Our customers keep a few hives and empty their combs two at a time on a bench in a shed or kitchen.
We want to sell them a small hand-cranked honey extractor: a drum in which the combs are spun until the honey flies out.

1. Volume: 3,000 a year. Factory cost, packed: 120 euros at most.
2. It takes two Langstroth deep frames: 483 mm over the lugs, 448 mm body, 232 mm deep, 35 mm thick, up to 3.5 kg each when full. They go in and out without taking the drive apart.
3. Turning the crank at 80 rpm gives at least 200 rpm at the combs. Steady hand force is at most 30 N; starting pushes of 60 N do no harm.
4. It stands unfixed on a bench. With two equally heavy full combs at 300 rpm, their imbalance alone must not tip it. The user has a free hand to steady the drum.
5. The honey of one load, 6 kg, can collect with the outlet shut and touch nothing that turns.
6. The outlet is a 38 mm nominal honey gate in the trade's 44.5 mm wall hole, so that spare gates fit. It empties into a bucket below the bench edge and doesn't drip under 150 mm of honey.
7. It stores with its crank fitted in a shelf bay 550 mm wide, 550 mm deep and 850 mm high.
8. Empty mass is at most 10 kg. It has two carrying handles, each good for 300 N, since people will lift it with combs inside and jerk one side.
9. Combs and drive are covered while they turn. The cover stays put by itself and opens without tools.
10. Honey is acid and sticky. Whatever it touches must be fit for food and stand washing at 60 °C. Everything that turns inside the drum comes out for washing with ordinary spanners and keys.

---

**Frames on end, faces to the wall**

The shelf bay decides the layout. Lying with their long side level, the frames sweep a radius of about 257 mm. With the crank outside the wall, that outgrows 550 mm. Set like spokes, they need a drum over 480 mm across and the same crank, so that fails too. Stood on end with one comb face to the wall, they fit a basket whose corners sweep 152 mm. A drum of 350 mm leaves 22 mm round it for honey to fall. The price is that the user turns the frames once to empty the second side. A basket that reverses them would cost more parts and more diameter.

**A close pocket keeps the drum on the bench**

Each pocket is 238 mm wide for a 232 mm frame, so both combs can sit at most 3 mm off centre. At 300 rpm (31.4 rad/s) that gives 7 kg x 0.003 m x 31.4² = 21 N. It acts 348 mm above the bench: 7 Nm. The drum with its combs resists with 15.5 kg x 9.81 x 0.173 m = 26 Nm. A roomier pocket of 265 mm would load more easily, but allows 16.5 mm and 40 Nm, and the drum goes over.

The comb is pressed outward by 3.5 kg x 0.0705 m x 31.4² = 240 N. Twelve 2 mm wires, each a U round both pockets, share it at 20 N each and span 84 mm between six 5 mm hoops. A hoop carries 40 N on a 243 mm side, about 100 MPa even if its corners gave no help. The opposite comb balances the pull.

**Keeping the foot bearing out of the honey**

A floor that dips to the middle would drown the bearing and drain away from a gate in the wall. The floor is therefore a cone, high in the middle, with a shallow gutter at the wall. It lifts the bearing's mouth to 107 mm. Below that level the drum holds 4.75 litres, or 6.7 kg at 1.42 kg/l. With 6 kg in it, the honey stands about 5 mm below the hanging frame lugs.

The spindle stands on one hardened 8 mm ball in a closed socket and is guided by two bushes. The ball takes the weight without a bought bearing that would need sealing.

**Three to one, under the lid**

A 42-tooth wheel on a 14-tooth pinion turns 80 rpm into 240. Four to one would need a wheel of 56 mm pitch radius at the same module. Frames leave along a line 53 mm from the middle, so they would hit it. This wheel is 42.5 mm in radius and lets them by with 10 mm.

A drive bridge above the rim would need a split lid and leave the gears open to fingers. I put the drive on a crossbar inside the drum. Even a frame stood on its lug has 11 mm under that bar. The wheel then sets the drum's height, 713 mm, and the lid's raised centre clears it by 4.8 mm.

I design for 60 N at the 90 mm crank: 5.4 Nm, or about 150 N on the teeth at their mean radius of 36 mm. Moulded acetal on nylon should carry this dry, with no grease above the honey. The pinion stands on the crossbar's own bush, and the wheel's shaft runs in brackets welded to the same bar, so one weldment sets the mesh. The spindle plugs into the pinion by two flats and may sit 3 mm higher or lower, which takes up the scatter of drum and floor.

The crank shaft is 10 mm cold-drawn stainless. Outside the brackets its weakest section is the collar's flat, 100 mm from the middle of the grip: 6 Nm on what I count as a 9 mm bar, 84 MPa in bending. Inside the wheel's hub it is drilled 5.1 mm through for the cross bolt and carries the full 5.4 Nm; I haven't worked out that section yet.

**A gate that can't twist**

The gate's flange and an inner saddle washer both follow the wall's curve, so a hand-tightened nut squeezes the 2.5 mm gasket evenly to 2 mm. A flap swings across the bore and is pressed on an O-ring by a wing nut. A sliding gate would drag its whole seal each time; this flap is slackened first and rides over the ring on a bevel.

**Lid and handles**

Two over-centre latches hold the lid. Their spring-wire hooks drop into recesses behind its edge. I estimate a pull of about 70 N each.

The handles are 5 mm wire loops that hang close to the wall for the shelf and stop just above level. At 300 N each leg carries 150 N about 44 mm beyond its stop: 150 x 44 / 12.3 mm³ = about 540 MPa. Annealed 304 would bend, so the wire is cold drawn with a yield of at least 600 MPa. The stop is only 4.3 mm out from the hinge, so each hinged end is also pressed down with 150 x 44 / 4.3 = about 1,500 N. The keeper that bears it ends 6 mm to the side of the stop: 1,500 x 6 / 12.3 = about 730 MPa, which would bend the wire. The stop must move outward or the wire grow thicker.

**Processes for 3,000 a year**

- The shell is 0.6 mm stainless 304: laser cut, rolled and butt welded, its rim curled outward. The laser also marks the warning in the flat blank, in letters 5 mm high beside the crank, where washing can't take it off.
- The base is spun from one 0.8 mm disc, with a shoulder under which the shell's lower edge is rolled.
- Lid and handle plates are pressed, and need sloped walls and generous radii.
- Crossbar, brackets, end plates and arms are laser cut, which needs no tools. The bush seats in crossbar and brackets are reamed after welding.
- Basket, loops and hooks are bent wire with straight lengths between bends.
- Gears, bushes, grip and the gate's hard parts are moulded. One bush serves all four bearings, so there is one mould.
- Screws, nuts, rivets, collar, ball and O-ring are bought.

**Putting it together, and taking it apart**

The socket is welded to the base, then the shell to the base. Latch bases and handle plates, with their loops caught behind them, are spot welded on. The gate is built on the bench and fitted through the wall. Ball, foot bush and basket go in, then the crossbar with its four wall bolts. The pinion plugs on, the crank shaft is fed through collar, bushes and wheel, and the crank follows. Lid and latches come last.

For washing, the collar screw and the wheel's cross bolt free the shaft. Four wall bolts free the crossbar, and the basket lifts out. The ball is loose and must be caught when the drum is tipped.

**Check against the brief**

1. Cost: not costed; parts, tools, assembly and packing must be priced against the 120 euros before release. The single bush mould, dry gears, and laser-cut plates serve it; the warning under point 9 adds little, as it is marked while the shell is cut.
2. Frames: met, 10 mm clear of the wheel when lifted along the outer wires, but only 3.5 mm along the pocket's inner side. Shallower frames would sit too loosely.
3. Speed: met, 240 rpm. Steady force is estimated at 20 N, to be tested. Starting pushes: outside the brackets the crank shaft holds 60 N by calculation; its drilled section is still to be calculated, and teeth and thin wall are to be tested.
4. Tipping: met, 7 against 26 Nm. Combs must be paired by weight, since each 100 g of difference adds 2.4 Nm. A 30 N sideways push at the top of the crank's turn adds 23 Nm, so the free hand is needed.
5. Honey of one load: met, 6.7 kg to the bearing's mouth.
6. Gate size: met, 38 mm in a 44.5 mm hole. Bucket: met with the drum at the bench edge, as the gate's mouth stands 34 mm beyond the base. Drips: to be tested; the flap flexes and gives back part of the O-ring's 24% squeeze. About half a litre stays below the bore and is poured out by tilting.
7. Shelf: met. It is 491 x 418 mm, or 528 mm long with the far handle raised, and 721 mm high, or 774 mm with the crank upright.
8. Mass: met, 8.5 kg. Handles: the wire's legs hold 300 N by calculation, at 540 of the 600 MPa that the cold-drawn wire must bear; its hinged ends miss, at about 730 MPa, until stop or wire is changed. Ends, plate, welds and thin wall are then to be tested.
9. Cover: met by layout only while the lid is on; latch pull to be tested. The latches shut lightly, and with the worst stack of sizes the hook comes close to yielding as it passes centre, so its size limits have to be settled first. Nothing stops someone cranking with the lid off. A lasting warning beside the crank says to keep the lid latched until the basket stands; hand extractors are commonly sold without a lid lock, but a warning covers nothing. This stays open: the lid must lock the crank, or the buyer must say whether the warning will do, and hasn't yet.
10. Washing: met for taking apart. Food approval and 60 °C washing are to be tested.

There is no freewheel or brake, so a released crank keeps turning until the basket stops. The same warning says to slow it by hand and let go only at a standstill; a freewheel would take that brake away. A crank let go too early can still strike a hand, so the basket needs a brake, unless the buyer, who is yet to be asked, settles for less.

design.py (build123d, millimetres) builds the pieces and their assembly, and ends with product, the parts list, where each made piece names the folder of its shop programs. Its other words: bodies: what moves as one, the first standing still; joins: how the copies of a body hold; joints: a tree, each at 0 in the pose drawn; after: joints that move first; holds_by: the pair that keeps a setting, or hand, or load; loose: taken away before the rest moves; stops: copies that meet at the end of a range; couples: gears, screws, belts and cables; order: each copy with the way it comes from, and how far; show: about six seconds of the product at work; comes_out: pulls right out; slack: loose by nature, but captive; bends: pressed aside as the other moves; carries: the load of its use; yearly: how many are made in a year; spec: the ratings, loads, sizes and flows of such a product. Part 1 of 2:

FILE: design.py
"""Two-frame hand honey extractor: stainless drum, side crank, 3:1 bevel drive, wire basket, nylon gate."""
from math import acos, asin, atan, atan2, cos, degrees, hypot, pi, radians, sin, sqrt, tan

from build123d import *


# Drum. Places round the wall are angles from the crank, anticlockwise from above.
DRUM_R, DRUM_H, WALL = 175, 713, 0.6
JOINT_Z, TUCK_R, TUCK, RIM_R, CURL = 43.5, 3.2, 50, 3.5, 290  # the lower edge is rolled in under the base's shoulder
GATE_AT, LATCH_AT, HANDLE_AT = 87, (56, 236), (0, 180)
SHAFT_Z, BOLT_Z, GATE_Z, HANDLE_Z, LATCH_Z = 671, 648, 77, 493.5, 661
SHAFT_HOLE, BOLT_HOLE, BOLT_SPREAD = 16, 6.6, 3.6
GATE_HOLE = 44.5  # standard hole for a 38 mm honey gate
INSIDE_R = DRUM_R - WALL
BOLTS_AT = [end + side * BOLT_SPREAD for end in (0, 180) for side in (-1, 1)]

# Base
BASE_T, NECK_R, BAND_FLARE, FOOT_R, FOOT_CURL = 0.8, 2.4, 4, 2.4, 200
FLOOR_Z, FLOOR_FLAT_R, GUTTER, SPIGOT_D = 86, 22, (135, 49), 10  # a cone inside a shallow gutter lifts the foot bearing above the honey of one load

# Lid
LID_T, SKIRT_R, SKIRT_H, SKIRT_BEND, CROWN, BEAD_R = 0.8, 183.2, 10, 3.2, 5, 2.1
RECESS_R, RECESS_DEPTH, RECESS_SLOPE, BOSS_R, RIB_W = 172, 5, 45, 59, 52
RECESS_CORNER, RECESS_BEND = 8, 3.2
DOME_R = (RECESS_R**2 + CROWN**2) / (2 * CROWN)

# Toggle latch, about its rivet
LATCH_T, LATCH_BEND, LATCH_OUT, RIVET_D, RIVET_HOLE = 1, 1, 7.5, 3, 3.2
LATCH_W, LATCH_EAR, LATCH_TOP, LATCH_NECK, LATCH_TAIL = 25, 5, 8.5, 7, 24
LEVER_W, LEVER_L, LEVER_FRONT, CHEEK_R, CHEEK_SLIT = 22.6, 75, 5.5, 4.5, 4
HEEL = (9, 22)  # the sides lie on the latch base between these depths
SIDE_L, RUN_OUT, NOSE_ANGLE, NOSE_LEG = 59, 8, 50, 1.2  # the nose curls round the rivet, clear of the base
EYE_IN, EYE_DOWN, EYE_HOLE = 2.5, 9, 2.9  # the hook's eyes lie past centre
HOOK_D, HOOK_BEND, HOOK_BAR_R = 2.5, 5, 164.5
HOOK_PRESS, HOOK_FREE = 0.2, 6  # with its arches bent further, a shut hook is stretched 2 mm and pulls about 70 N
HOOK_TOE = 8  # its ends rise toward their tips, so that the pull doesn't spread them out of the lever
HOOK_END, HOOK_FOOT, HOOK_KNEE, HOOK_PEAK, HOOK_BAR = 5, 16, (18.5, 190, 708), (18.5, 181, 722), 17  # (across, radius, height)

# Carry handle, about its hinge
PLATE_W, PLATE_UP, PLATE_DOWN, PLATE_T, PLATE_CORNER = 78, 26.5, 25.5, 1.5, 5
RIDGE_OUT, RIDGE_DRAFT, RIDGE_BEND, RIDGE_LOW, RIDGE_DIP, RIDGE_HIGH = 4.3, 18, 1.5, 8.2, 3.2, 15.5
DIP_W, DIP_TOP_W, TAB_W, EAR_LOW = 26, 58, 51, 4  # the ears' edges stop the lifted loop just above level
WELD_D, WELD_DENT, WELD_PITCH, WELD_ROWS = 3.5, 0.25, 25, (21, -17.5)
LOOP_D, LOOP_BEND, LOOP_OUT, LOOP_L, LOOP_TOP_W, LOOP_W, LOOP_GAP, LOOP_LEAN = 5, 5, 2.7, 50, 58, 78, 8, 13.2
SILL, SILL_IN = 8.5, 0.6  # the hanging loop rests on this edge of the notch, which is cut square across the ridge's flank
KEEPER_L, KEEPER_DOWN = 48, 5.2  # a wire inside the ridge bears the loop's ends from below

# Crank; distances along the shaft are from the drum's axis
SHAFT_D, SHAFT_IN, SHAFT_OUT, SEAT_D, SHAFT_LEAD, FLAT_DEPTH, FLAT_L, CENTRE_D = 10, 10, 208, 9.95, 0.8, 1, 8, 3
HUB_D, HUB_L, ARM_T, CRANK_R, ARM_HEAD_R, ARM_END_R = 22, 13, 4, 90, 11, 7  # the hub's wall takes one diameter of the set bolt's thread
ARM_AT = SHAFT_OUT - ARM_T
SET_BOLT_AT = ARM_AT - HUB_L / 2
GRIP_L, GRIP_SHOULDER, GRIP_ROOT_D, GRIP_D, GRIP_END_D, GRIP_ROUND = 84, 28, 19.5, 25, 23.5, 2.5
FLUTES, FLUTE_R, FLUTE_DEPTH, FLUTE_DRAFT = 8, 4, 0.8, 0.55
GRIP_BORE, GRIP_WALL, GRIP_RECESS, GRIP_RIB, SLEEVE_D, GRIP_WEB = 6.3, 2.6, 4, 1.2, 9.5, (28, 31)  # bearing sleeve, web and ribs
BOLT_D, BOLT_L, GRIP_BOLT_L, BOLT_FLATS, HEAD_H, NUT_H = 6, 12, 100, 10, 4, 5.2  # M6
GRIP_WASHER_T, END_PLAY = 1.6, 0.8  # the washer keeps the nut on the bolt's full thread

# Crossbar and bushes
BAR_T, BAR_W, BAR_Z = 6, 24, 624  # solid, so that the gears' torque doesn't wring it
END_T, END_W, END_LOW, END_TOP, END_CORNER = 3, 40, 613, 657, 4
END_R = INSIDE_R - END_T
BRACKETS_AT, TENON_W, TENON_PLAY = (40, 144), 12, 0.2
BUSH_BORE, BUSH_SEAT, BUSH_TIGHT, BUSH_FLANGE_D, BUSH_FLANGE, BUSH_MOUTH = 10.2, 12, 0.1, 18, 2, 1
COLLAR_D, COLLAR_L, COLLAR_SCREW_L, COLLAR_PLAY, SHAFT_PLAY = 20, 10, 8, 0.3, 0.1  # DIN 705; wheel and collar locate the shaft, which draws out once both are undone
COLLAR_AT = BRACKETS_AT[1] + BAR_T + BUSH_FLANGE + COLLAR_PLAY
FLATS_AT = (COLLAR_AT + COLLAR_L / 2, SET_BOLT_AT)

# Bevel gears, from the cones' apex; acetal on nylon runs dry
MODULE, WHEEL_TEETH, PINION_TEETH, PRESSURE, SHIFT, BACKLASH = 2, 42, 14, radians(20), 0.35, 0.4
TOE, HEEL_R, GEAR_BORE = 29, 42.5, 10.1
WHEEL_WEB, WHEEL_BACK, WHEEL_HUB = (13, 16), 20.5, (10, BRACKETS_AT[0] - BUSH_FLANGE - SHAFT_PLAY)
WHEEL_HUB_D, WHEEL_FLATS, WHEEL_DRAFT, WHEEL_RIBS, WHEEL_RIB, WHEEL_RIB_END = 20, 18, 0.6, 6, 1.8, 23
WHEEL_BOLT_AT, WHEEL_BOLT_L, WHEEL_BOLT_HOLE = 29.5, 30, 5.1
PINION_NOSE_D, PINION_NOSE, PINION_HUB_D, PINION_MOUTH_D = 16, 15, 20, 15.5
PINION_HUB = SHAFT_Z - BAR_Z - BUSH_FLANGE - SHAFT_PLAY  # the pinion stands on its bush, so the crossbar alone sets the mesh
DRIVE_FLATS, DRIVE_L, SPINDLE_FLOAT = 7, 25, 3  # the spindle's top plugs into the pinion, and may stand higher or lower in it

# Basket with a pocket for each of two Langstroth deep frames (483 over the lugs x 232 x 35), and its foot bearing
SPINDLE_D, BALL_D, DIMPLE_D, FOOT_LEAD = 12, 8, 5, 2
SOCKET_D, SOCKET_H, SOCKET_FLANGE_D, SOCKET_FLANGE, SOCKET_BORE, SOCKET_DEPTH, SPINDLE_PLAY = 18, 19, 25, 1.5, 11.5, 13, 1.5
SOCKET_SEAT = BAR_T + 0.5
POINT = radians(59)  # half the angle of a drill's point
BALL_Z = FLOOR_Z + SOCKET_H - SOCKET_DEPTH - SOCKET_BORE / 2 / tan(POINT) + BALL_D / 2 / sin(POINT)
SPINDLE_Z = BALL_Z + BALL_D / 2 / sin(pi / 3) - DIMPLE_D / 2 / tan(pi / 3)
SPINDLE_L = SHAFT_Z - PINION_NOSE - SPINDLE_Z
SHOULDERS = (FLOOR_Z + SOCKET_H + BUSH_FLANGE + SPINDLE_PLAY - SPINDLE_Z, BAR_Z - BAR_T - SPINDLE_FLOAT - SPINDLE_Z)
POCKET_W, POCKET_D, POCKET_OUT, BASKET_Z, BASKET_H = 238, 42, 88, 123, 439  # 494 of headroom under the crossbar
WIRE_D, WIRES, WIRE_PITCH, WIRE_BEND = 2, 12, 18, 5  # the floor is open at both ends, where a frame's lug hangs through
HOOP_D, HOOP_BEND, HOOP_GAP, HOOPS, HOOP_Z, HOOP_PITCH = 5, 7.5, 0.2, 6, 140, 84  # the butt weld that closes the gap is not drawn
RAIL_D, WELD_SET = 3, 0.04  # crossing wires sink into each other when welded
SPOKE_T, SPOKE_W, SPOKE_H, SPOKE_HOLE = 1.2, 26, 10, 12.2
SPOKE_L = POCKET_W + 2 * HOOP_D + 4

# Honey gate, from the back of its flange outward
GATE_ROLL, GATE_BORE, GATE_DRAFT = 6, 38, 0.5
THREAD_D, THREAD_PITCH, BARREL_L, THREAD_END, NECK_D, NECK_L = 44, 1.5, 21, 5, 44.4, 2.4  # M44 x 1.5
FLANGE_D, FLANGE_T, WAIST_D, WAIST_CONE, WAIST_BLEND, MOUTH_D, MOUTH_Z, FACE_Z = 56, 2.5, 45.5, 1, 2, 53, 27, 32.5
EAR_AT, EAR_R, EAR_BLEND, SCREW_D, SCREW_PITCH, SCREW_HOLE, PIVOT_L, CLAMP_L = 34, 9, 7, 5, 0.8, 5.3, 25, 30
CLAMP_Z, WAVE_T, WAVE_GAP = FACE_Z - 2 * SCREW_D, 0.5, 0.7  # boss behind the clamp screw's ear, and the pivot's wave washer
RING_BORE, RING_SEAT, RING_CORD, RING_GROOVE_W, RING_GROOVE_DEPTH = 41, 42, 2.5, 3.3, 1.9  # O-ring 41 x 2.5, stretched onto its seat
FLAP_T, FLAP_ROUND, TAIL_L, TAIL_W, TAIL_UP = 5, 1.5, 72, 12, 3  # flap and ears are kept thin enough to mould without voids
FLAP_LEAD = 0.9  # the bevel on which the closing flap rides over the ring
GASKET_BORE, GASKET_T, GASKET_SQUEEZE, SADDLE_T = 45, 2.5, 0.5, 2  # flange and saddle washer have the wall's curve, so the gate can't twist
NUT_D, NUT_T, NUT_FLANGE, NUT_RIBS, NUT_RIB = 49, 11, 2.5, 8, 3  # ribbed, to be tightened by hand
FLANGE_AT = DRUM_R + GASKET_T - GASKET_SQUEEZE
NUT_AT = sqrt(INSIDE_R**2 - FLANGE_D**2 / 4) - SADDLE_T

UP = (Align.CENTER, Align.CENTER, Align.MIN)
DOWN = (Align.CENTER, Align.CENTER, Align.MAX)


def radial(angle, r, z):
    """A place on the drum whose z points outward and whose y points up."""
    return Rot(0, 0, angle) * Pos(0, -r, z) * Rot(90, 0, 0)


def turned(points, mode=Mode.ADD):
    """Revolves the outline (r, z) about z."""
    with BuildSketch(Plane.XZ) as outline:
        Polygon(*points, align=None)
    return revolve(outline.sketch, Axis.Z, mode=mode)


def sheet_section(line, t, side):
    """The section of a sheet that lies on one side of a line."""
    return Face(Wire(line.edges()).offset_2d(t, side=side, closed=True))


def channel_section(w, h, t, r):
    """A channel with its back on y = 0, open toward -y."""
    with BuildLine() as back:
        FilletPolyline((-w / 2, -h), (-w / 2, 0), (w / 2, 0), (w / 2, -h), radius=r + t)
    return sheet_section(back.line, t, Side.RIGHT)


def bent_wire(points, radius, d):
    with BuildPart() as wire:
        with BuildLine() as path:
            FilletPolyline(*points, radius=radius)
        with BuildSketch(Plane(points[0], z_dir=Vector(points[1]) - Vector(points[0]))):
            Circle(d / 2)
        sweep(path=path.wire())
    return wire.part


def mirrored(half):
    return [*half, *[(-x, y, z) for x, y, z in reversed(half)]]


# ---------------------------------------------------------------- drum

SHELL_HOLES = [(0, SHAFT_Z, SHAFT_HOLE), (GATE_AT, GATE_Z, GATE_HOLE), *[(a, BOLT_Z, BOLT_HOLE) for a in BOLTS_AT]]


def make_shell(blank=None):
    """blank: the lower and upper edge of the plain tube, before its ends are rolled."""
    with BuildPart() as shell:
        with BuildLine() as outside:
            if blank:
                Line(*[(DRUM_R, z) for z in blank])
            else:
                tuck = CenterArc((INSIDE_R - TUCK_R, JOINT_Z), TUCK_R + WALL, -TUCK, TUCK)
                side = Line(tuck @ 1, (DRUM_R, DRUM_H - RIM_R))
                JernArc(side @ 1, side % 1, RIM_R - WALL, -CURL)
        revolve(Plane.XZ * sheet_section(outside.line, WALL, Side.LEFT), Axis.Z)
        for angle, z, d in SHELL_HOLES:
            with Locations(radial(angle, DRUM_R, z)):
                Cylinder(d / 2, 10, mode=Mode.SUBTRACT)
    return shell.part


def base_line(curl=FOOT_CURL):
    """The outside of the base: cone, gutter, shoulder, neck, flared band and curled foot."""
    centre = Vector(INSIDE_R - TUCK_R, JOINT_Z)
    reach = Vector(GUTTER) - centre
    start = degrees(atan2(reach.Y, reach.X) - acos(TUCK_R / reach.length))
    with BuildLine() as line:
        shoulder = CenterArc(centre, TUCK_R, start, -start - TUCK)
        FilletPolyline((SPIGOT_D / 2, FLOOR_Z), (FLOOR_FLAT_R, FLOOR_Z), GUTTER, shoulder @ 0, radius=TUCK_R)
        neck = JernArc(shoulder @ 1, shoulder % 1, NECK_R, TUCK + BAND_FLARE)
        drop = (neck @ 1).Y - FOOT_R * (1 + sin(radians(BAND_FLARE)))
        band = PolarLine(neck @ 1, drop / cos(radians(BAND_FLARE)), BAND_FLARE - 90)
        JernArc(band @ 1, band % 1, FOOT_R, -curl)
    return Wire([*line.edges().sort_by(lambda e: -(e @ 0.5).Y)])


def make_base():
    with BuildPart() as base:
        revolve(Plane.XZ * sheet_section(base_line(), BASE_T, Side.RIGHT), Axis.Z)
    return base.part


def dome_z(r, below=0):
    return CROWN - DOME_R + sqrt((DOME_R - below) ** 2 - r**2)


LID_Z = DRUM_H - dome_z(INSIDE_R + RIM_R, LID_T)  # the lid lies on the rolled rim


def lid_form(skirt, inset):
    """All that lies under the lid's top face, or inset below it: a crown with two sunk panels."""
    run, shift = 1 / tan(radians(RECESS_SLOPE)), inset / sin(radians(RECESS_SLOPE))
    depth, high = RECESS_DEPTH + inset, 2 * CROWN
    with BuildPart() as panel:
        with BuildSketch(Plane.XZ):
            with BuildLine():
                inner, outer = BOSS_R + RECESS_DEPTH * run, RECESS_R - RECESS_DEPTH * run
                lift = shift / run - inset
                a, b = inner - lift * run, outer + lift * run
                floor = ThreePointArc(*[(r, dome_z(r, depth)) for r in (a, (a + b) / 2, b)])
                za, zb = dome_z(a, depth), dome_z(b, depth)
                Polyline(floor @ 1, (b + (high - zb) * run, high), (a - (high - za) * run, high), floor @ 0)
            make_face()
        revolve(axis=Axis.Z, revolution_arc=180)
        split(bisect_by=Plane((0, RIB_W / 2 - shift, CROWN / 2), z_dir=(0, 1, run)))
        fillet([e for e in panel.edges() if abs((e @ 0).Z - (e @ 1).Z) > RECESS_DEPTH], RECESS_CORNER + inset)
        fillet(max(panel.faces().filter_by(GeomType.PLANE, reverse=True), key=lambda f: f.area).edges(), RECESS_BEND - LID_T + inset)
    with BuildPart() as form:
        with BuildSketch(Plane.YZ) as section:
            with BuildLine():
                r = SKIRT_R - inset
                crown = ThreePointArc(*[(x, dome_z(x, inset)) for x in (0, r / 2, r)])
                Polyline(crown @ 1, (r, -skirt), (0, -skirt), crown @ 0)
            make_face()
            fillet(section.vertices().sort_by_distance(crown @ 1)[0], SKIRT_BEND - inset)
        revolve(axis=Axis.Z)
        with Locations(Rot(0, 0, 90), Rot(0, 0, -90)):
            add(panel.part, mode=Mode.SUBTRACT)
        lips = [e for e in form.edges(Select.NEW) if abs((e @ 0.5).Z - dome_z(hypot((e @ 0.5).X, (e @ 0.5).Y), inset)) < 0.01]
        fillet(lips, RECESS_BEND - inset)
    return form.part


def make_lid(curled=True):
    skirt = SKIRT_H if curled else SKIRT_H + radians(CURL) * (BEAD_R - LID_T / 2)
    with BuildPart() as lid:
        add(lid_form(skirt, 0))
        add(lid_form(skirt + 1, LID_T), mode=Mode.SUBTRACT)
        if curled:
            with BuildSketch(Plane.YZ):
                with BuildLine():
                    inner, outer = [CenterArc((SKIRT_R - LID_T + BEAD_R, -SKIRT_H), r, 180, CURL) for r in (BEAD_R - LID_T, BEAD_R)]
                    Line(inner @ 0, outer @ 0)
                    Line(inner @ 1, outer @ 1)
                make_face()
            revolve(axis=Axis.Z)
    return lid.part


# ---------------------------------------------------------------- latches and handles


def make_latch_base():
    flat = LATCH_W - 2 * (LATCH_T + LATCH_BEND)
    with BuildPart() as base:
        with Locations((0, LATCH_OUT, -LATCH_EAR)):
            add(extrude(channel_section(LATCH_W, LATCH_OUT + LATCH_EAR, LATCH_T, LATCH_BEND), 2 * LATCH_EAR, dir=(0, 0, 1), mode=Mode.PRIVATE))
        with BuildSketch(Plane.YZ):
            with Locations((LATCH_OUT, 0)):
                SlotCenterToCenter(2 * LATCH_OUT, 2 * LATCH_EAR)
            Circle(RIVET_HOLE / 2, mode=Mode.SUBTRACT)
        extrude(amount=LATCH_W, both=True, mode=Mode.INTERSECT)
        with BuildSketch(Plane.XZ.offset(-LATCH_OUT)):
            add(latch_back(flat))
        extrude(amount=LATCH_T)
    return base.part


def latch_back(flat):
    """The part of the latch base that lies on the drum; its tail stops the lever."""
    with BuildSketch() as back:
        with Locations((0, (LATCH_TOP - LATCH_TAIL) / 2)):
            RectangleRounded(flat, LATCH_TOP + LATCH_TAIL, LATCH_T)
        with Locations((0, -(LATCH_NECK + LATCH_TAIL) / 2)):
            RectangleRounded(LEVER_W, LATCH_TAIL - LATCH_NECK, LATCH_T / 2)
    return back.sketch


def lever_side():
    """The lever's side from its bend inward: x toward the drum, y up."""
    edge, back = LATCH_T + LATCH_BEND - LEVER_FRONT, LATCH_OUT - LATCH_T
    with BuildSketch() as side:
        Polygon((edge, 0), (edge, -SIDE_L), (back, -HEEL[1]), (back, -HEEL[0]), (CHEEK_R, 0), align=None)
        Circle(CHEEK_R)
        split(bisect_by=Plane.YZ.offset(edge))
        Circle(RIVET_HOLE / 2, mode=Mode.SUBTRACT)
        with Locations((EYE_IN, -EYE_DOWN)):
            Circle(EYE_HOLE / 2, mode=Mode.SUBTRACT)
    return side.sketch


def lever_web(top):
    w = LEVER_W - 2 * (LATCH_T + LATCH_BEND)
    with BuildSketch() as web:
        with Locations((0, (top - LEVER_L) / 2)):
            Rectangle(w, top + LEVER_L)
        fillet(web.vertices().group_by(Axis.Y)[0], w / 2 - 1)
    return web.sketch


def make_latch_lever():
    with BuildPart() as lever:
        outer = LATCH_T + LATCH_BEND
        corner = Vector(LEVER_W / 2 - outer, outer - LEVER_FRONT)
        with BuildSketch(Plane.XY.offset(-CHEEK_SLIT)):
            with Locations(corner):
                Circle(outer)
                Circle(LATCH_BEND, mode=Mode.SUBTRACT)
                Rectangle(outer, outer, align=(Align.MIN, Align.MAX), mode=Mode.INTERSECT)
        extrude(amount=CHEEK_SLIT - SIDE_L - RUN_OUT)
        for k in range(5):  # the bend runs out toward the tip
            with BuildSketch(Plane.XY.offset(-SIDE_L - k * RUN_OUT / 4)):
                Polygon(*[corner + Vector(r, 0).rotate(Axis.Z, a - k * 22.5) for r, a in ((0.1, 0), (2 * outer, 0), (2 * outer, 100), (0.1, 100))], align=None)
        loft(mode=Mode.SUBTRACT)
        mirror(about=Plane.YZ)
        with BuildSketch(Plane.YZ.offset(LEVER_W / 2 - LATCH_T), Plane.YZ.offset(-LEVER_W / 2)):
            add(lever_side())
        extrude(amount=LATCH_T)
        with BuildSketch(Plane.XZ.offset(LEVER_FRONT)):
            add(lever_web(0))
        extrude(amount=-LATCH_T)
        with BuildLine() as nose:
            curl = JernArc((-LEVER_FRONT, 0), (0, 1), LEVER_FRONT, -NOSE_ANGLE)
            PolarLine(curl @ 1, NOSE_LEG, 90 - NOSE_ANGLE)
        extrude(Plane.YZ * sheet_section(nose.line, LATCH_T, Side.RIGHT), LEVER_W / 2 - LATCH_T - LATCH_BEND, both=True)
    return lever.part


EYE_R, EYE_Z = DRUM_R + LATCH_OUT - EYE_IN, LATCH_Z - EYE_DOWN
HOOK_BAR_Z = LID_Z + dome_z(HOOK_BAR_R, RECESS_DEPTH) + HOOK_D / 2 - HOOK_PRESS
HOOK_EYE = [(x, EYE_R, EYE_Z + ((LEVER_W - LATCH_T) / 2 - x) * tan(radians(HOOK_TOE))) for x in (HOOK_END, HOOK_FOOT)]
HOOK_PATH = mirrored([(x, EYE_R - r, z - EYE_Z) for x, r, z in (
    *HOOK_EYE, HOOK_KNEE, HOOK_PEAK, (HOOK_BAR, HOOK_BAR_R, HOOK_BAR_Z))])


def make_latch_hook():
    return bent_wire(HOOK_PATH, HOOK_BEND, HOOK_D)

def plate_form(inset):
    """All that lies behind the handle plate's face, or inset behind it: the drum's curve and the ridge. z points outward."""
    shift, reach = inset / cos(radians(RIDGE_DRAFT)) - inset * tan(radians(RIDGE_DRAFT)), PLATE_W
    with BuildPart() as form:
        with BuildSketch(Plane.XY.offset(RIDGE_OUT - inset)) as top:
            dip = [(DIP_W / 2, RIDGE_DIP), (DIP_TOP_W / 2, RIDGE_HIGH), (reach, RIDGE_HIGH), (reach, -RIDGE_LOW)]
            Polygon(*reversed(dip), *[(-x, y) for x, y in dip], align=None)
            fillet(top.vertices().filter_by_position(Axis.X, -PLATE_W / 2, PLATE_W / 2), 2 * PLATE_CORNER)
            if inset:
                offset(amount=-shift)
        extrude(amount=-20, taper=-RIDGE_DRAFT)
        with Locations((0, 0, -DRUM_R - LOOP_OUT)):
            Cylinder(DRUM_R + PLATE_T - inset, 2 * reach, rotation=(90, 0, 0))
        Box(PLATE_W + 20, PLATE_W + 20, 40, mode=Mode.INTERSECT)
        inner = [e for e in form.edges() if abs((e @ 0.5).X) < PLATE_W / 2 + 9 and abs((e @ 0.5).Y) < PLATE_UP and (e @ 0.5).Z > -15]
        fillet([e for e in inner if min((e @ 0).Z, (e @ 1).Z) > RIDGE_OUT - inset - 0.01], RIDGE_BEND + PLATE_T - inset)
        feet = [e for e in form.edges() if abs(hypot((e @ 0.5).X, (e @ 0.5).Z + DRUM_R + LOOP_OUT) - DRUM_R - PLATE_T + inset) < 0.01
                and abs((e @ 0.5).X) < PLATE_W / 2 + 9 and abs((e @ 0.5).Y) < PLATE_UP]
        fillet(feet, RIDGE_BEND + inset)
    return form.part

def weld_dents():
    with BuildPart() as dents:
        for x, y in [(i * WELD_PITCH, y) for i in (-1, 0, 1) for y in WELD_ROWS]:
            with Locations(Pos(0, y, -DRUM_R - LOOP_OUT) * Rot(0, degrees(x / DRUM_R), 0) * Pos(0, 0, DRUM_R + PLATE_T - WELD_DENT)):
                Cone(WELD_D / 2 - WELD_DENT, WELD_D / 2 + WELD_DENT, 2 * WELD_DENT, align=UP)
    return dents.part


def make_handle_plate():
    with BuildPart() as plate:
        add(plate_form(0))
        add(plate_form(PLATE_T), mode=Mode.SUBTRACT)
        with BuildSketch():
            with Locations((0, (PLATE_UP - PLATE_DOWN) / 2)):
                RectangleRounded(PLATE_W, PLATE_UP + PLATE_DOWN, PLATE_CORNER)
            with Locations(*[(side * PLATE_W / 2, (EAR_LOW - SILL) / 2) for side in (-1, 1)]):
                RectangleRounded(PLATE_W - TAB_W, EAR_LOW + SILL, PLATE_T, mode=Mode.SUBTRACT)
        extrude(amount=15, both=True, mode=Mode.INTERSECT)
        with BuildSketch(Plane.XZ):  # the sills
            with Locations(*[(side * PLATE_W / 2, RIDGE_OUT - SILL_IN) for side in (-1, 1)]):
                RectangleRounded(PLATE_W - TAB_W, 2 * RIDGE_OUT, PLATE_T)
        extrude(amount=PLATE_DOWN, mode=Mode.SUBTRACT)
        add(weld_dents(), mode=Mode.SUBTRACT)
    return plate.part


LOOP_PATH = mirrored([(LOOP_GAP / 2, 0, 0), (LOOP_TOP_W / 2, 0, 0), (LOOP_W / 2, -LOOP_L, 0)])


def make_handle_loop():
    return bent_wire(LOOP_PATH, LOOP_BEND, LOOP_D)


def make_hinge_keeper():
    with BuildPart() as keeper:
        Cylinder(LOOP_D / 2, KEEPER_L, rotation=(0, 90, 0))
    return keeper.part


# ---------------------------------------------------------------- crank and drive


def make_crank_shaft():
    length, r, seat, cone = SHAFT_OUT - SHAFT_IN, SHAFT_D / 2, ARM_AT - HUB_L - SHAFT_IN, CENTRE_D / 2
    with BuildPart() as shaft:
        turned([(0, 0), (r, 0), (r, seat), (SEAT_D / 2, seat), (SEAT_D / 2, length), (cone, length), (0, length - cone)])
        ends = shaft.edges().filter_by(GeomType.CIRCLE).filter_by(lambda e: e.radius > CENTRE_D).sort_by(Axis.Z)
        chamfer([ends[0], ends[-1]], SHAFT_LEAD)
        with Locations(*[(0, r, at - SHAFT_IN) for at in FLATS_AT]):
            Box(SHAFT_D, 2 * FLAT_DEPTH, FLAT_L, mode=Mode.SUBTRACT)
        with Locations((0, 0, WHEEL_BOLT_AT - SHAFT_IN)):
            Cylinder(WHEEL_BOLT_HOLE / 2, 2 * SHAFT_D, rotation=(0, 90, 0), mode=Mode.SUBTRACT)
    return shaft.part


def make_crank_hub():
    with BuildPart() as hub:
        Cylinder(HUB_D / 2, HUB_L, align=DOWN)
        chamfer(hub.edges().sort_by(Axis.Z)[0], 0.5)
        Hole(SHAFT_D / 2)
        with Locations((0, 0, SET_BOLT_AT - ARM_AT)):
            Cylinder(BOLT_D / 2, HUB_D, rotation=(-90, 0, 0), align=UP, mode=Mode.SUBTRACT)  # M6
    return hub.part


def make_crank_arm(bore=SHAFT_D):
    lean = asin((ARM_HEAD_R - ARM_END_R) / CRANK_R)
    with BuildPart() as arm:
        with BuildSketch():
            with BuildLine():
                a, b = [Vector(r * cos(lean), y - r * sin(lean)) for r, y in ((ARM_HEAD_R, 0), (ARM_END_R, -CRANK_R))]
                ThreePointArc(a, (0, ARM_HEAD_R), (-a.X, a.Y))
                ThreePointArc(b, (0, -CRANK_R - ARM_END_R), (-b.X, b.Y))
                Line(a, b)
                Line((-a.X, a.Y), (-b.X, b.Y))
            make_face()
            Circle(bore / 2, mode=Mode.SUBTRACT)
            with Locations((0, -CRANK_R)):
                Circle(BOLT_HOLE / 2, mode=Mode.SUBTRACT)
        extrude(amount=ARM_T)
    return arm.part


def make_grip(bore=(GRIP_BORE, GRIP_BORE)):
    """bore: at the root and at the outer end."""
    with BuildPart() as grip:
        turned([(0, 0), (GRIP_ROOT_D / 2, 0), (GRIP_D / 2, GRIP_SHOULDER), (GRIP_END_D / 2, GRIP_L), (0, GRIP_L)])
        rims = grip.edges().filter_by(GeomType.CIRCLE).sort_by(Axis.Z)
        fillet([rims[0], rims[-1]], GRIP_ROUND)
        with BuildPart(mode=Mode.PRIVATE) as flute:
            turned([(0, 0), *[(FLUTE_R + abs(z - GRIP_SHOULDER) * tan(radians(FLUTE_DRAFT)), z) for z in (0, GRIP_SHOULDER, GRIP_L)], (0, GRIP_L)])
        with PolarLocations(GRIP_D / 2 - FLUTE_DEPTH + FLUTE_R, FLUTES, 180 / FLUTES):
            add(flute.part, mode=Mode.SUBTRACT)
        with BuildPart(mode=Mode.SUBTRACT):  # cored from both ends, round the sleeve
            for mouth, d, floor in ((0, GRIP_ROOT_D, GRIP_WEB[0]), (GRIP_L, GRIP_END_D, GRIP_WEB[1])):
                r, draft = d / 2 - GRIP_WALL, abs(mouth - floor) * tan(radians(FLUTE_DRAFT))
                turned([(SLEEVE_D / 2, mouth), (r, mouth), (r - draft, floor), (SLEEVE_D / 2 + draft, floor)])
                with BuildSketch(Plane.XY.offset(mouth)):
                    with PolarLocations(0, 2, 180 / FLUTES, 180):
                        Rectangle(GRIP_D, GRIP_RIB)
                extrude(amount=floor - mouth, taper=-FLUTE_DRAFT, mode=Mode.SUBTRACT)
        with Locations((0, 0, GRIP_L)):
            Cone(GRIP_END_D / 2 - GRIP_WALL - 0.03, GRIP_END_D / 2 - GRIP_WALL + 0.05, GRIP_RECESS, align=DOWN, mode=Mode.SUBTRACT)
        turned([(0, 0), (bore[0] / 2, 0), (bore[1] / 2, GRIP_L), (0, GRIP_L)], Mode.SUBTRACT)
    return grip.part


def make_crossbar(seat=BUSH_SEAT):
    """Its ends follow the end plates; the brackets stand in two slots."""
    with BuildPart() as bar:
        with BuildSketch():
            Rectangle(BAR_W, 2 * DRUM_R)
            Circle(END_R, mode=Mode.INTERSECT)
            Circle(seat / 2, mode=Mode.SUBTRACT)
            with Locations(*[(0, -at - BAR_T / 2) for at in BRACKETS_AT]):
                Rectangle(TENON_W + TENON_PLAY, BAR_T + TENON_PLAY, mode=Mode.SUBTRACT)
        extrude(amount=-BAR_T)
    return bar.part


def make_end_plate():
    """About the drum's axis, at the height of the wall bolts."""
    with BuildPart() as plate:
        with BuildSketch(Plane.XZ):
            with Locations((0, (END_TOP + END_LOW) / 2 - BOLT_Z)):
                RectangleRounded(END_W, END_TOP - END_LOW, END_CORNER)
        extrude(amount=DRUM_R)
        Cylinder(INSIDE_R, DRUM_R, mode=Mode.INTERSECT)
        Cylinder(END_R, DRUM_R, mode=Mode.SUBTRACT)
        with Locations(*[radial(side * BOLT_SPREAD, END_R, 0) for side in (-1, 1)]):
            Cylinder(BOLT_HOLE / 2, 10, mode=Mode.SUBTRACT)
    return plate.part


def make_bracket(seat=BUSH_SEAT):
    """About the crank shaft; cut from the crossbar's plate."""
    rise = SHAFT_Z - BAR_Z
    with BuildPart() as bracket:
        with BuildSketch():
            Circle(BAR_W / 2)
            Rectangle(BAR_W, rise, align=(Align.CENTER, Align.MAX))
            Rectangle(TENON_W, rise + BAR_T, align=(Align.CENTER, Align.MAX))
            Circle(seat / 2, mode=Mode.SUBTRACT)
        extrude(amount=BAR_T)
    return bracket.part


def make_bush():
    """Pressed in up to its flange, which takes the thrust; the mouth leads the shaft in."""
    bore, seat, flange = BUSH_BORE / 2, (BUSH_SEAT + BUSH_TIGHT) / 2, BUSH_FLANGE_D / 2
    with BuildPart() as bush:
        turned([(bore, -BAR_T), (seat - 0.3, -BAR_T), (seat, 1 - BAR_T), (seat, 0), (flange, 0), (flange, BUSH_FLANGE),
                (bore + BUSH_MOUTH, BUSH_FLANGE), (bore + 0.06, BUSH_FLANGE - BUSH_MOUTH)])
    return bush.part


def bevel_cones(teeth, shift):
    """Root, pitch and tip angle of a straight bevel gear."""
    distance = MODULE * hypot(WHEEL_TEETH, PINION_TEETH) / 2
    pitch = asin(MODULE * teeth / 2 / distance)
    return pitch - atan(MODULE * (1.25 - shift) / distance), pitch, pitch + atan(MODULE * (1 + shift) / distance)


def tooth_gap(teeth, shift, near, far):
    """One gap with spherical involute flanks, from near to far below the cones' apex."""
    root, pitch, tip = bevel_cones(teeth, shift)
    base = asin(sin(pitch) * cos(PRESSURE))
    involute = lambda g: acos(cos(g) / cos(base)) / sin(base) - acos(tan(base) / tan(g))
    half = (pi / 2 - 2 * shift * tan(PRESSURE) + BACKLASH / 2 / MODULE) / teeth - involute(pitch)
    start = max(root + 0.004, base + 0.001)
    flank = [(g, half + involute(g)) for g in (start + (tip + 0.004 - start) * k / 5 for k in range(6))]
    with BuildPart() as gap:
        for h in (near, far):
            point = lambda g, a: (h * tan(g) * cos(a), h * tan(g) * sin(a))
            with BuildSketch(Plane.XY.offset(-h)):
                with BuildLine():
                    left, right = [Spline(*[point(g, side * a) for g, a in flank]) for side in (1, -1)]
                    Polyline(left @ 0, point(root, 0.7 * flank[0][1]), point(root, -0.7 * flank[0][1]), right @ 0)
                    Polyline(left @ 1, point(tip + 0.01, 0), right @ 1)
                make_face()
        loft(ruled=True)
    return gap.part


def make_bevel_wheel(drilled=True):
    slope, hub = 1 / tan(bevel_cones(WHEEL_TEETH, -SHIFT)[2]), WHEEL_HUB_D / 2
    with BuildPart() as wheel:
        turned([(0, -WHEEL_HUB[0]), (hub - 2.7, -WHEEL_HUB[0]), (hub - 2.5, -WHEEL_WEB[0]), (TOE - 1.5, -WHEEL_WEB[0]), (TOE, -TOE * slope),
                (HEEL_R - 0.2, -(HEEL_R - 0.2) * slope), (HEEL_R, -WHEEL_BACK), (HEEL_R - 2, -WHEEL_BACK), (TOE - 1.5, -WHEEL_WEB[1]),
                (hub, -WHEEL_WEB[1]), (hub - 0.25, -WHEEL_HUB[1]), (0, -WHEEL_HUB[1])])
        fillet(wheel.edges().filter_by(GeomType.CIRCLE).filter_by_position(Axis.Z, -WHEEL_WEB[1], -WHEEL_WEB[0]), 0.8)
        with BuildPart(mode=Mode.PRIVATE) as ribs:
            with BuildSketch(Plane.XY.offset(1 - WHEEL_WEB[1])):
                with PolarLocations(0, WHEEL_RIBS // 2, 180 / WHEEL_RIBS, 180):
                    Rectangle(2 * HEEL_R, WHEEL_RIB)
            extrude(amount=-WHEEL_HUB[1], taper=0.5)
            turned([(0, 0), (HEEL_R - 5, 0), (HEEL_R - 5, 1.5 - WHEEL_BACK), (hub, -WHEEL_RIB_END), (0, -WHEEL_RIB_END)], Mode.INTERSECT)
            turned([(TOE - 1.5, 0), (HEEL_R, 0), (HEEL_R, 0.5 - WHEEL_BACK), (HEEL_R - 2, 0.5 - WHEEL_BACK), (TOE - 1.5, 0.5 - WHEEL_WEB[1])], Mode.SUBTRACT)
        add(ribs.part)
        gap = tooth_gap(WHEEL_TEETH, -SHIFT, 8, WHEEL_BACK)
        with PolarLocations(0, WHEEL_TEETH):
            add(gap, mode=Mode.SUBTRACT)
        with PolarLocations(WHEEL_FLATS / 2, 2):  # seats for the cross bolt's head and nut
            with Locations(Pos(0, 0, -WHEEL_BOLT_AT) * Rot(0, WHEEL_DRAFT, 0)):
                Box(hub, WHEEL_HUB_D, 2 * (WHEEL_HUB[1] - WHEEL_BOLT_AT) + 0.4, align=(Align.MIN, Align.CENTER, Align.CENTER), mode=Mode.SUBTRACT)
        if drilled:
            Hole(GEAR_BORE / 2, WHEEL_HUB[1])
            with Locations((0, 0, -WHEEL_BOLT_AT)):
                Cylinder(WHEEL_BOLT_HOLE / 2, 2 * WHEEL_HUB_D, rotation=(0, 90, 0), mode=Mode.SUBTRACT)
    return wheel.part


def drive_socket():
    with BuildSketch() as socket:
        Circle(GEAR_BORE / 2)
        Rectangle(GEAR_BORE, DRIVE_FLATS + GEAR_BORE - SHAFT_D, mode=Mode.INTERSECT)
    return socket.sketch


def make_pinion(broached=True):
    """A funnel leaves an even rim under the teeth, and leads the spindle's flats into their socket."""
    slope, nose, hub = tan(bevel_cones(PINION_TEETH, SHIFT)[2]), PINION_NOSE_D / 2, PINION_HUB_D / 2
    with BuildPart() as pinion:
        turned([(0, -PINION_NOSE), (nose - 0.2, -PINION_NOSE), (nose, -TOE), (TOE * slope, -TOE), ((HEEL_R - 1) * slope, 1 - HEEL_R),
                ((HEEL_R - 1) * slope + 0.05, -HEEL_R), (hub, -HEEL_R), (hub - 0.05, -PINION_HUB),
                (PINION_MOUTH_D / 2, -PINION_HUB), (DRIVE_FLATS / 2, -TOE), (0, -TOE)])
        gap = tooth_gap(PINION_TEETH, SHIFT, TOE - 1, HEEL_R + 1)
        with PolarLocations(0, PINION_TEETH):
            add(gap, mode=Mode.SUBTRACT)
        if broached:
            extrude(drive_socket(), -PINION_HUB, mode=Mode.SUBTRACT)
    return pinion.part


# ---------------------------------------------------------------- basket


def make_spindle():
    r, big, (low, high) = SHAFT_D / 2, SPINDLE_D / 2, SHOULDERS
    with BuildPart() as spindle:
        turned([(0, DIMPLE_D / 2 / tan(pi / 3)), (DIMPLE_D / 2, 0), (r - FOOT_LEAD, 0), (r, FOOT_LEAD), (r, low), (big, low), (big, high), (r, high),
                (r, SPINDLE_L - SHAFT_LEAD), (r - SHAFT_LEAD, SPINDLE_L), (0, SPINDLE_L)])
        with PolarLocations(DRIVE_FLATS / 2, 2):
            with Locations((0, 0, SPINDLE_L)):
                Box(r, SHAFT_D, DRIVE_L, align=(Align.MIN, Align.CENTER, Align.MAX), mode=Mode.SUBTRACT)
    return spindle.part


def make_socket():
    floor, seat, spigot = SOCKET_H - SOCKET_DEPTH, SOCKET_H - SOCKET_SEAT, SPIGOT_D / 2 - 0.1
    with BuildPart() as socket:
        turned([(0, -BASE_T), (spigot, -BASE_T), (spigot, 0), (SOCKET_FLANGE_D / 2, 0), (SOCKET_FLANGE_D / 2, SOCKET_FLANGE), (SOCKET_D / 2, SOCKET_FLANGE),
                (SOCKET_D / 2, SOCKET_H), (BUSH_SEAT / 2, SOCKET_H), (BUSH_SEAT / 2, seat),
                (SOCKET_BORE / 2, seat), (SOCKET_BORE / 2, floor), (0, floor - SOCKET_BORE / 2 / tan(POINT))])
    return socket.part


WIRE_PATH = mirrored([(POCKET_OUT + WIRE_D / 2, 0, BASKET_H), (POCKET_OUT + WIRE_D / 2, 0, 0)])
HOOP_X, HOOP_Y = POCKET_OUT + WIRE_D + HOOP_D / 2 - WELD_SET, (POCKET_W + HOOP_D) / 2
HOOP_PATH = mirrored([(HOOP_GAP / 2, HOOP_Y, 0), (HOOP_X, HOOP_Y, 0), (HOOP_X, -HOOP_Y, 0)])


def make_comb_wire():
    return bent_wire(WIRE_PATH, WIRE_BEND, WIRE_D)


def make_hoop():
    return bent_wire(HOOP_PATH, HOOP_BEND, HOOP_D)


def make_pocket_rail():
    with BuildPart() as rail:
        Cylinder(RAIL_D / 2, SPOKE_L, rotation=(90, 0, 0))
    return rail.part


def make_basket_arm():
    with BuildPart() as arm:
        extrude(Plane.XZ * channel_section(SPOKE_W, SPOKE_H, SPOKE_T, SPOKE_T), SPOKE_L / 2, both=True)
        Hole(SPOKE_HOLE / 2)
    return arm.part


# ---------------------------------------------------------------- honey gate


def wall(r, at):
    """An upright cylinder about the drum's axis, for a piece whose origin is at that distance from it."""
    return Pos(0, 0, -at) * Cylinder(r, 2 * FLANGE_D, rotation=(90, 0, 0), mode=Mode.PRIVATE)


def gate_outline():
    with BuildSketch() as outline:
        Circle(MOUTH_D / 2)
        SlotCenterToCenter(2 * EAR_AT, 2 * EAR_R)
        fillet(outline.vertices().filter_by(lambda v: abs(hypot(v.X, v.Y) - MOUTH_D / 2) < 0.01), EAR_BLEND)
    return outline.sketch


def make_gate_body(moulded=False):
    """moulded: before the barrel is turned and the clamp screw's ear is tapped."""
    bore, neck, back = GATE_BORE / 2, NECK_D / 2, -NECK_L
    with BuildPart() as body:
        turned([(0, back), (FLANGE_D / 2 - 0.15, back), (FLANGE_D / 2, FLANGE_T),
                (WAIST_D / 2, FLANGE_T + WAIST_CONE), (WAIST_D / 2, MOUTH_Z - WAIST_CONE), (MOUTH_D / 2 - 0.5, MOUTH_Z), (0, MOUTH_Z)])
        fillet(body.edges().filter_by(GeomType.CIRCLE).filter_by(lambda e: abs(e.radius - WAIST_D / 2) < 0.01), WAIST_BLEND)
        with Locations(Rot(0, 0, -GATE_ROLL)):
            add(wall(FLANGE_AT, FLANGE_AT), mode=Mode.SUBTRACT)
        turned([(0, -BARREL_L), (THREAD_D / 2 - 1, -BARREL_L), (THREAD_D / 2, 1 - BARREL_L), *[(THREAD_D / 2, back)] * (not moulded), (neck, back), (neck + 0.04, 1), (0, 1)])
        with BuildSketch(Plane.XY.offset(MOUTH_Z)):
            add(gate_outline())
        extrude(amount=FACE_Z - MOUTH_Z, taper=1)
        turned([(0, -BARREL_L), (bore, -BARREL_L), (bore + (BARREL_L + FACE_Z) * tan(radians(GATE_DRAFT)), FACE_Z), (0, FACE_Z)], Mode.SUBTRACT)
        with BuildSketch(Plane.XY.offset(FACE_Z)):
            Circle(RING_SEAT / 2 + RING_GROOVE_W)
            Circle(RING_SEAT / 2, mode=Mode.SUBTRACT)
        extrude(amount=-RING_GROOVE_DEPTH, mode=Mode.SUBTRACT)
        with Locations((EAR_AT, 0, CLAMP_Z)):
            Cylinder(SCREW_D, MOUTH_Z - CLAMP_Z, align=UP)
        with Locations((-EAR_AT, 0)):
            Hole(SCREW_HOLE / 2)
        with Locations((EAR_AT, 0)):
            Hole(SCREW_D / 2 - 0.6 * moulded)  # M5
    return body.part

def make_gate_flap():
    with BuildPart() as flap:
        with BuildSketch(Plane.XY.offset(FLAP_LEAD)) as outline:
            add(gate_outline())
            with Locations(((EAR_AT + TAIL_L - TAIL_W / 2) / 2, TAIL_UP)):
                SlotCenterToCenter(TAIL_L - TAIL_W / 2 - EAR_AT, TAIL_W)
            fillet(outline.vertices().filter_by(lambda v: EAR_AT + 1 < v.X < EAR_AT + EAR_R and v.Y < 0), EAR_BLEND / 2)
        extrude(amount=FLAP_T - FLAP_LEAD, taper=1)
        extrude(outline.sketch, -FLAP_LEAD, taper=55)
        fillet(flap.faces().sort_by(Axis.Z)[-1].edges(), FLAP_ROUND)
        with BuildSketch():  # the notch that closes onto the clamp screw
            SlotArc(CenterArc((-EAR_AT, 0), 2 * EAR_AT, -degrees((SCREW_HOLE - SCREW_D) / 4 / EAR_AT), -15, mode=Mode.PRIVATE), SCREW_HOLE)
        extrude(amount=FLAP_T, taper=-1, mode=Mode.SUBTRACT)
        with Locations((-EAR_AT, 0)):
            Hole(SCREW_HOLE / 2)
    return flap.part


def make_gate_nut(bore=THREAD_D, taper=0):
    with BuildPart() as nut:
        Cylinder(FLANGE_D / 2, NUT_FLANGE, align=UP)
        with BuildSketch(Plane.XY.offset(NUT_FLANGE)):
            Circle(NUT_D / 2)
            with PolarLocations(0, NUT_RIBS // 2, 180 / NUT_RIBS, 180):
                SlotOverall(FLANGE_D - 1, NUT_RIB)
        extrude(amount=NUT_T - NUT_FLANGE, taper=1)
        turned([(0, 0), (bore / 2 - NUT_T * tan(radians(taper)), 0), (bore / 2, NUT_T), (0, NUT_T)], Mode.SUBTRACT)
    return nut.part


def make_outer_gasket():
    """A plain flat ring, as it lies on the wall."""
    with BuildPart() as gasket:
        with Locations((0, 0, -10)):
            ring = add(make_ring(GASKET_BORE, FLANGE_D, 20), mode=Mode.PRIVATE)
        middle = wall(DRUM_R + GASKET_T / 2, FLANGE_AT).faces().filter_by(GeomType.CYLINDER)[0]
        thicken((middle & ring).faces(), GASKET_T / 2, both=True)
    return gasket.part

def make_saddle_washer():
    """Flat toward the nut, crowned toward the drum."""
    with BuildPart() as washer:
        with BuildSketch():
            Circle(FLANGE_D / 2)
            Circle(GATE_HOLE / 2, mode=Mode.SUBTRACT)
        extrude(amount=3 * SADDLE_T, taper=1)
        add(wall(INSIDE_R, NUT_AT), mode=Mode.INTERSECT)
    return washer.part


# ---------------------------------------------------------------- bought parts


def hexagon(flats, h):
    with BuildPart() as part:
        with BuildSketch():
            RegularPolygon(flats / 2, 6, major_radius=False)
        extrude(amount=h)
        c = flats / 10
        turned([(0, 0), (flats / 2, 0), (flats / 2 + c, 0.8 * c), (flats / 2 + c, h - 0.8 * c), (flats / 2, h), (0, h)], Mode.INTERSECT)
    return part.part


def shank(d, length):
    turned([(0, 0), (0, -length), (d / 2 - 0.6, -length), (d / 2, 0.6 - length), (d / 2, 0)])


def make_bolt(length, d=BOLT_D, flats=BOLT_FLATS, head=HEAD_H):
    with BuildPart() as bolt:
        add(hexagon(flats, head))
        shank(d, length)
    return bolt.part


def make_nut():
    with BuildPart() as nut:
        add(hexagon(BOLT_FLATS, NUT_H))
        Hole(BOLT_D / 2)
    return nut.part


def make_pan_screw(length):
    with BuildPart() as screw:
        Cylinder(4.75, 3.7, align=UP)
        fillet(screw.edges().sort_by(Axis.Z)[-1], 2.1)
        shank(SCREW_D, length)
        with BuildSketch(Plane.XY.offset(3.7)):
            Rectangle(4.6, 1)
            Rectangle(1, 4.6)
        extrude(amount=-2, mode=Mode.SUBTRACT)
    return screw.part


def make_lock_nut(d, flats, hexagon_h, h):
    with BuildPart() as nut:
        add(hexagon(flats, hexagon_h))
        Cylinder(0.45 * flats, h, align=UP)
        Hole(d / 2)
    return nut.part


def make_wing_nut():
    with BuildPart() as nut:
        Cone(5, 4, 6.5, align=UP)
        with BuildSketch(Plane.XZ):
            Polygon((3.5, 1.5), (9.5, 6), (12.5, 11.5), (8.5, 13), (3.5, 6.5), align=None)
            mirror(about=Plane.YZ)
        extrude(amount=1, both=True)
        Hole(SCREW_D / 2)
    return nut.part


def make_ring(bore, outside, h):
    with BuildPart() as ring:
        Cylinder(outside / 2, h, align=UP)
        Hole(bore / 2)
    return ring.part


def make_collar():
    with BuildPart() as collar:
        add(make_ring(SHAFT_D, COLLAR_D, COLLAR_L))
        with Locations((0, 0, COLLAR_L / 2)):
            Cylinder(SCREW_D / 2, COLLAR_D, rotation=(-90, 0, 0), align=UP, mode=Mode.SUBTRACT)  # M5
    return collar.part


def make_set_screw():
    with BuildPart() as screw:
        shank(SCREW_D, COLLAR_SCREW_L)
        with BuildSketch():
            RegularPolygon(1.25, 6, major_radius=False)
        extrude(amount=-3, mode=Mode.SUBTRACT)
    return screw.part


def make_rivet():
    with BuildPart() as rivet:
        with Locations((0, 0, -LATCH_W / 2)):
            Cylinder(2.6, LATCH_W + 3.6)
        fillet(rivet.edges().filter_by(GeomType.CIRCLE), 1.7)
        turned([(RIVET_D / 2, 0), (RIVET_D / 2, -LATCH_W), (RIVET_D, -LATCH_W), (RIVET_D, 0)], Mode.SUBTRACT)
    return rivet.part


# ---------------------------------------------------------------- assembly

on_shaft = lambda r: radial(0, r, SHAFT_Z)
on_grip = lambda r: radial(0, r, SHAFT_Z - CRANK_R)
FLIP = Rot(180, 0, 0)
GATE = radial(GATE_AT, FLANGE_AT, GATE_Z) * Rot(0, 0, GATE_ROLL)
LATCHES = [Rot(0, 0, a) * Pos(0, -DRUM_R - LATCH_OUT, LATCH_Z) for a in LATCH_AT]
EYES = [place * Pos(0, EYE_IN, -EYE_DOWN) for place in LATCHES]
HANDLES = [radial(a, DRUM_R + LOOP_OUT, HANDLE_Z) for a in HANDLE_AT]
GRIP_AT = SHAFT_OUT + NUT_H + GRIP_WASHER_T + END_PLAY / 2
FLAT_Z = SHAFT_Z + SHAFT_D / 2 - FLAT_DEPTH
ARM_HOOPS = (0, HOOPS - 1)
RAILS = [(side * (POCKET_OUT - POCKET_D - RAIL_D / 2), i) for i in ARM_HOOPS for side in (-1, 1)]  # (x, the hoop above it)

if __name__ == "__main__":
    bolt, lock_nut, small_lock_nut = make_bolt(BOLT_L), make_lock_nut(BOLT_D, BOLT_FLATS, NUT_H, 7), make_lock_nut(SCREW_D, 8, 4.7, 6.2)
    latch_base, lever, hook, rivet = make_latch_base(), make_latch_lever(), make_latch_hook(), make_rivet()
    plate, loop, keeper, end_plate = make_handle_plate(), make_handle_loop(), make_hinge_keeper(), make_end_plate()
    wire, hoop, rail, basket_arm = make_comb_wire(), make_hoop(), make_pocket_rail(), make_basket_arm()
    bracket, bush = make_bracket(), make_bush()
    assembly = Compound(children=[
        Location() * make_shell(),  # Shell-1
        Location() * make_base(),  # Base-1
        Pos(0, 0, LID_Z) * make_lid(),  # Lid-1
        *[place * latch_base for place in LATCHES],  # Latch base
        *[place * lever for place in LATCHES],  # Latch lever
        *[place * Pos(LATCH_W / 2, 0, 0) * Rot(0, 90, 0) * rivet for place in LATCHES],  # Latch rivet
        *[place * hook for place in EYES],  # Latch hook
        *[place * plate for place in HANDLES],  # Handle plate
        *[place * Rot(-LOOP_LEAN, 0, 0) * loop for place in HANDLES],  # Handle loop
        *[place * Pos(0, -KEEPER_DOWN, RIDGE_OUT - PLATE_T - LOOP_D / 2) * keeper for place in HANDLES],  # Hinge keeper
        Pos(0, 0, BAR_Z) * make_crossbar(),  # Crossbar-1
        *[Pos(0, 0, BOLT_Z) * Rot(0, 0, a) * end_plate for a in (0, 180)],  # End plate
        *[radial(a, DRUM_R, BOLT_Z) * Rot(0, 0, 30) * bolt for a in BOLTS_AT],  # Wall bolt
        *[radial(a, sqrt(END_R**2 - BOLT_FLATS**2 / 4), BOLT_Z) * FLIP * lock_nut for a in BOLTS_AT],  # Wall nut
        *[on_shaft(at) * bracket for at in BRACKETS_AT],  # Bracket
        Pos(0, 0, FLOOR_Z + SOCKET_H) * bush,  # Bush-1
        Pos(0, 0, BAR_Z) * bush,  # Bush-2
        on_shaft(BRACKETS_AT[0]) * FLIP * bush,  # Bush-3
        on_shaft(BRACKETS_AT[1] + BAR_T) * bush,  # Bush-4
        on_shaft(SHAFT_IN) * make_crank_shaft(),  # Crank shaft-1
        on_shaft(COLLAR_AT) * make_collar(),  # Collar-1
        Pos(0, -FLATS_AT[0], FLAT_Z + COLLAR_SCREW_L) * make_set_screw(),  # Collar screw-1
        Pos(0, 0, SHAFT_Z) * Rot(-90, 0, 0) * make_bevel_wheel(),  # Bevel wheel-1
        Pos(0, 0, SHAFT_Z) * Rot(0, 0, 90) * make_pinion(),  # Pinion-1
        Pos(WHEEL_FLATS / 2, -WHEEL_BOLT_AT, SHAFT_Z) * Rot(0, 90, 0) * make_bolt(WHEEL_BOLT_L, SCREW_D, 8, 3.5),  # Wheel bolt-1
        Pos(-WHEEL_FLATS / 2, -WHEEL_BOLT_AT, SHAFT_Z) * Rot(0, -90, 0) * small_lock_nut,  # Wheel nut-1
        on_shaft(ARM_AT) * make_crank_hub(),  # Crank hub-1
        on_shaft(ARM_AT) * make_crank_arm(),  # Crank arm-1
        Pos(0, -SET_BOLT_AT, FLAT_Z + BOLT_L) * bolt,  # Set bolt-1
        on_grip(GRIP_AT) * make_grip(),  # Grip-1
        on_grip(GRIP_AT + GRIP_L - GRIP_RECESS + END_PLAY / 2) * make_bolt(GRIP_BOLT_L),  # Grip bolt-1
        on_grip(SHAFT_OUT + NUT_H) * make_ring(6.4, 12, GRIP_WASHER_T),  # Grip washer-1
        on_grip(SHAFT_OUT) * make_nut(),  # Grip nut-1
        on_grip(ARM_AT) * FLIP * lock_nut,  # Grip lock nut-1
        Pos(0, 0, FLOOR_Z) * make_socket(),  # Socket-1
        Pos(0, 0, BALL_Z) * Sphere(BALL_D / 2),  # Ball-1
        Pos(0, 0, SPINDLE_Z) * make_spindle(),  # Spindle-1
        *[Pos(0, (i - (WIRES - 1) / 2) * WIRE_PITCH, BASKET_Z) * wire for i in range(WIRES)],  # Comb wire
        *[Pos(0, 0, HOOP_Z + i * HOOP_PITCH) * hoop for i in range(HOOPS)],  # Hoop
        *[Pos(0, 0, HOOP_Z + i * HOOP_PITCH - HOOP_D / 2) * basket_arm for i in ARM_HOOPS],  # Basket arm
        *[Pos(x, 0, HOOP_Z + i * HOOP_PITCH - (HOOP_D + RAIL_D) / 2 + WELD_SET) * rail for x, i in RAILS],  # Pocket rail
        GATE * make_gate_body(),  # Gate body-1
        radial(GATE_AT, FLANGE_AT, GATE_Z) * make_outer_gasket(),  # Outer gasket-1
        radial(GATE_AT, NUT_AT, GATE_Z) * make_saddle_washer(),  # Saddle washer-1
        radial(GATE_AT, NUT_AT, GATE_Z) * FLIP * make_gate_nut(),  # Gate nut-1
        GATE * Pos(0, 0, FACE_Z - RING_GROOVE_DEPTH + RING_CORD / 2) * Torus((RING_BORE + RING_CORD) / 2, RING_CORD / 2),  # Flap seal-1
        GATE * Pos(0, 0, FACE_Z) * make_gate_flap(),  # Gate flap-1
        GATE * Pos(-EAR_AT, 0, FACE_Z + FLAP_T) * make_pan_screw(PIVOT_L),  # Pivot screw-1
        GATE * Pos(-EAR_AT, 0, MOUTH_Z) * FLIP * make_ring(SCREW_HOLE, 10, WAVE_T),  # Wave washer-1
        GATE * Pos(-EAR_AT, 0, MOUTH_Z - WAVE_GAP) * FLIP * small_lock_nut,  # Pivot nut-1
        GATE * Pos(EAR_AT, 0, CLAMP_Z) * FLIP * make_pan_screw(CLAMP_L),  # Clamp screw-1
        GATE * Pos(EAR_AT, 0, FACE_Z + FLAP_T) * Rot(0, 0, 50) * make_wing_nut(),  # Wing nut-1
    ])

STEEL, SPRING = "stainless steel 304", "stainless spring steel 301"
TO_RIM = Vector(DRUM_R + LATCH_OUT - INSIDE_R - RIM_R, DRUM_H - RIM_R - LATCH_Z)  # the raised lever lies against the rolled rim
LEVER_SWING = round(180 + degrees(atan2(TO_RIM.X, TO_RIM.Y) - asin((LEVER_FRONT + RIM_R) / TO_RIM.length)), 1)
LEVER_OPEN, HOOK_OPEN, HOOK_SWING, LOOP_OPEN, FLAP_OPEN, LID_LIFT = 100, 165, (-6.3, 174.7), 94.2, 100, 160
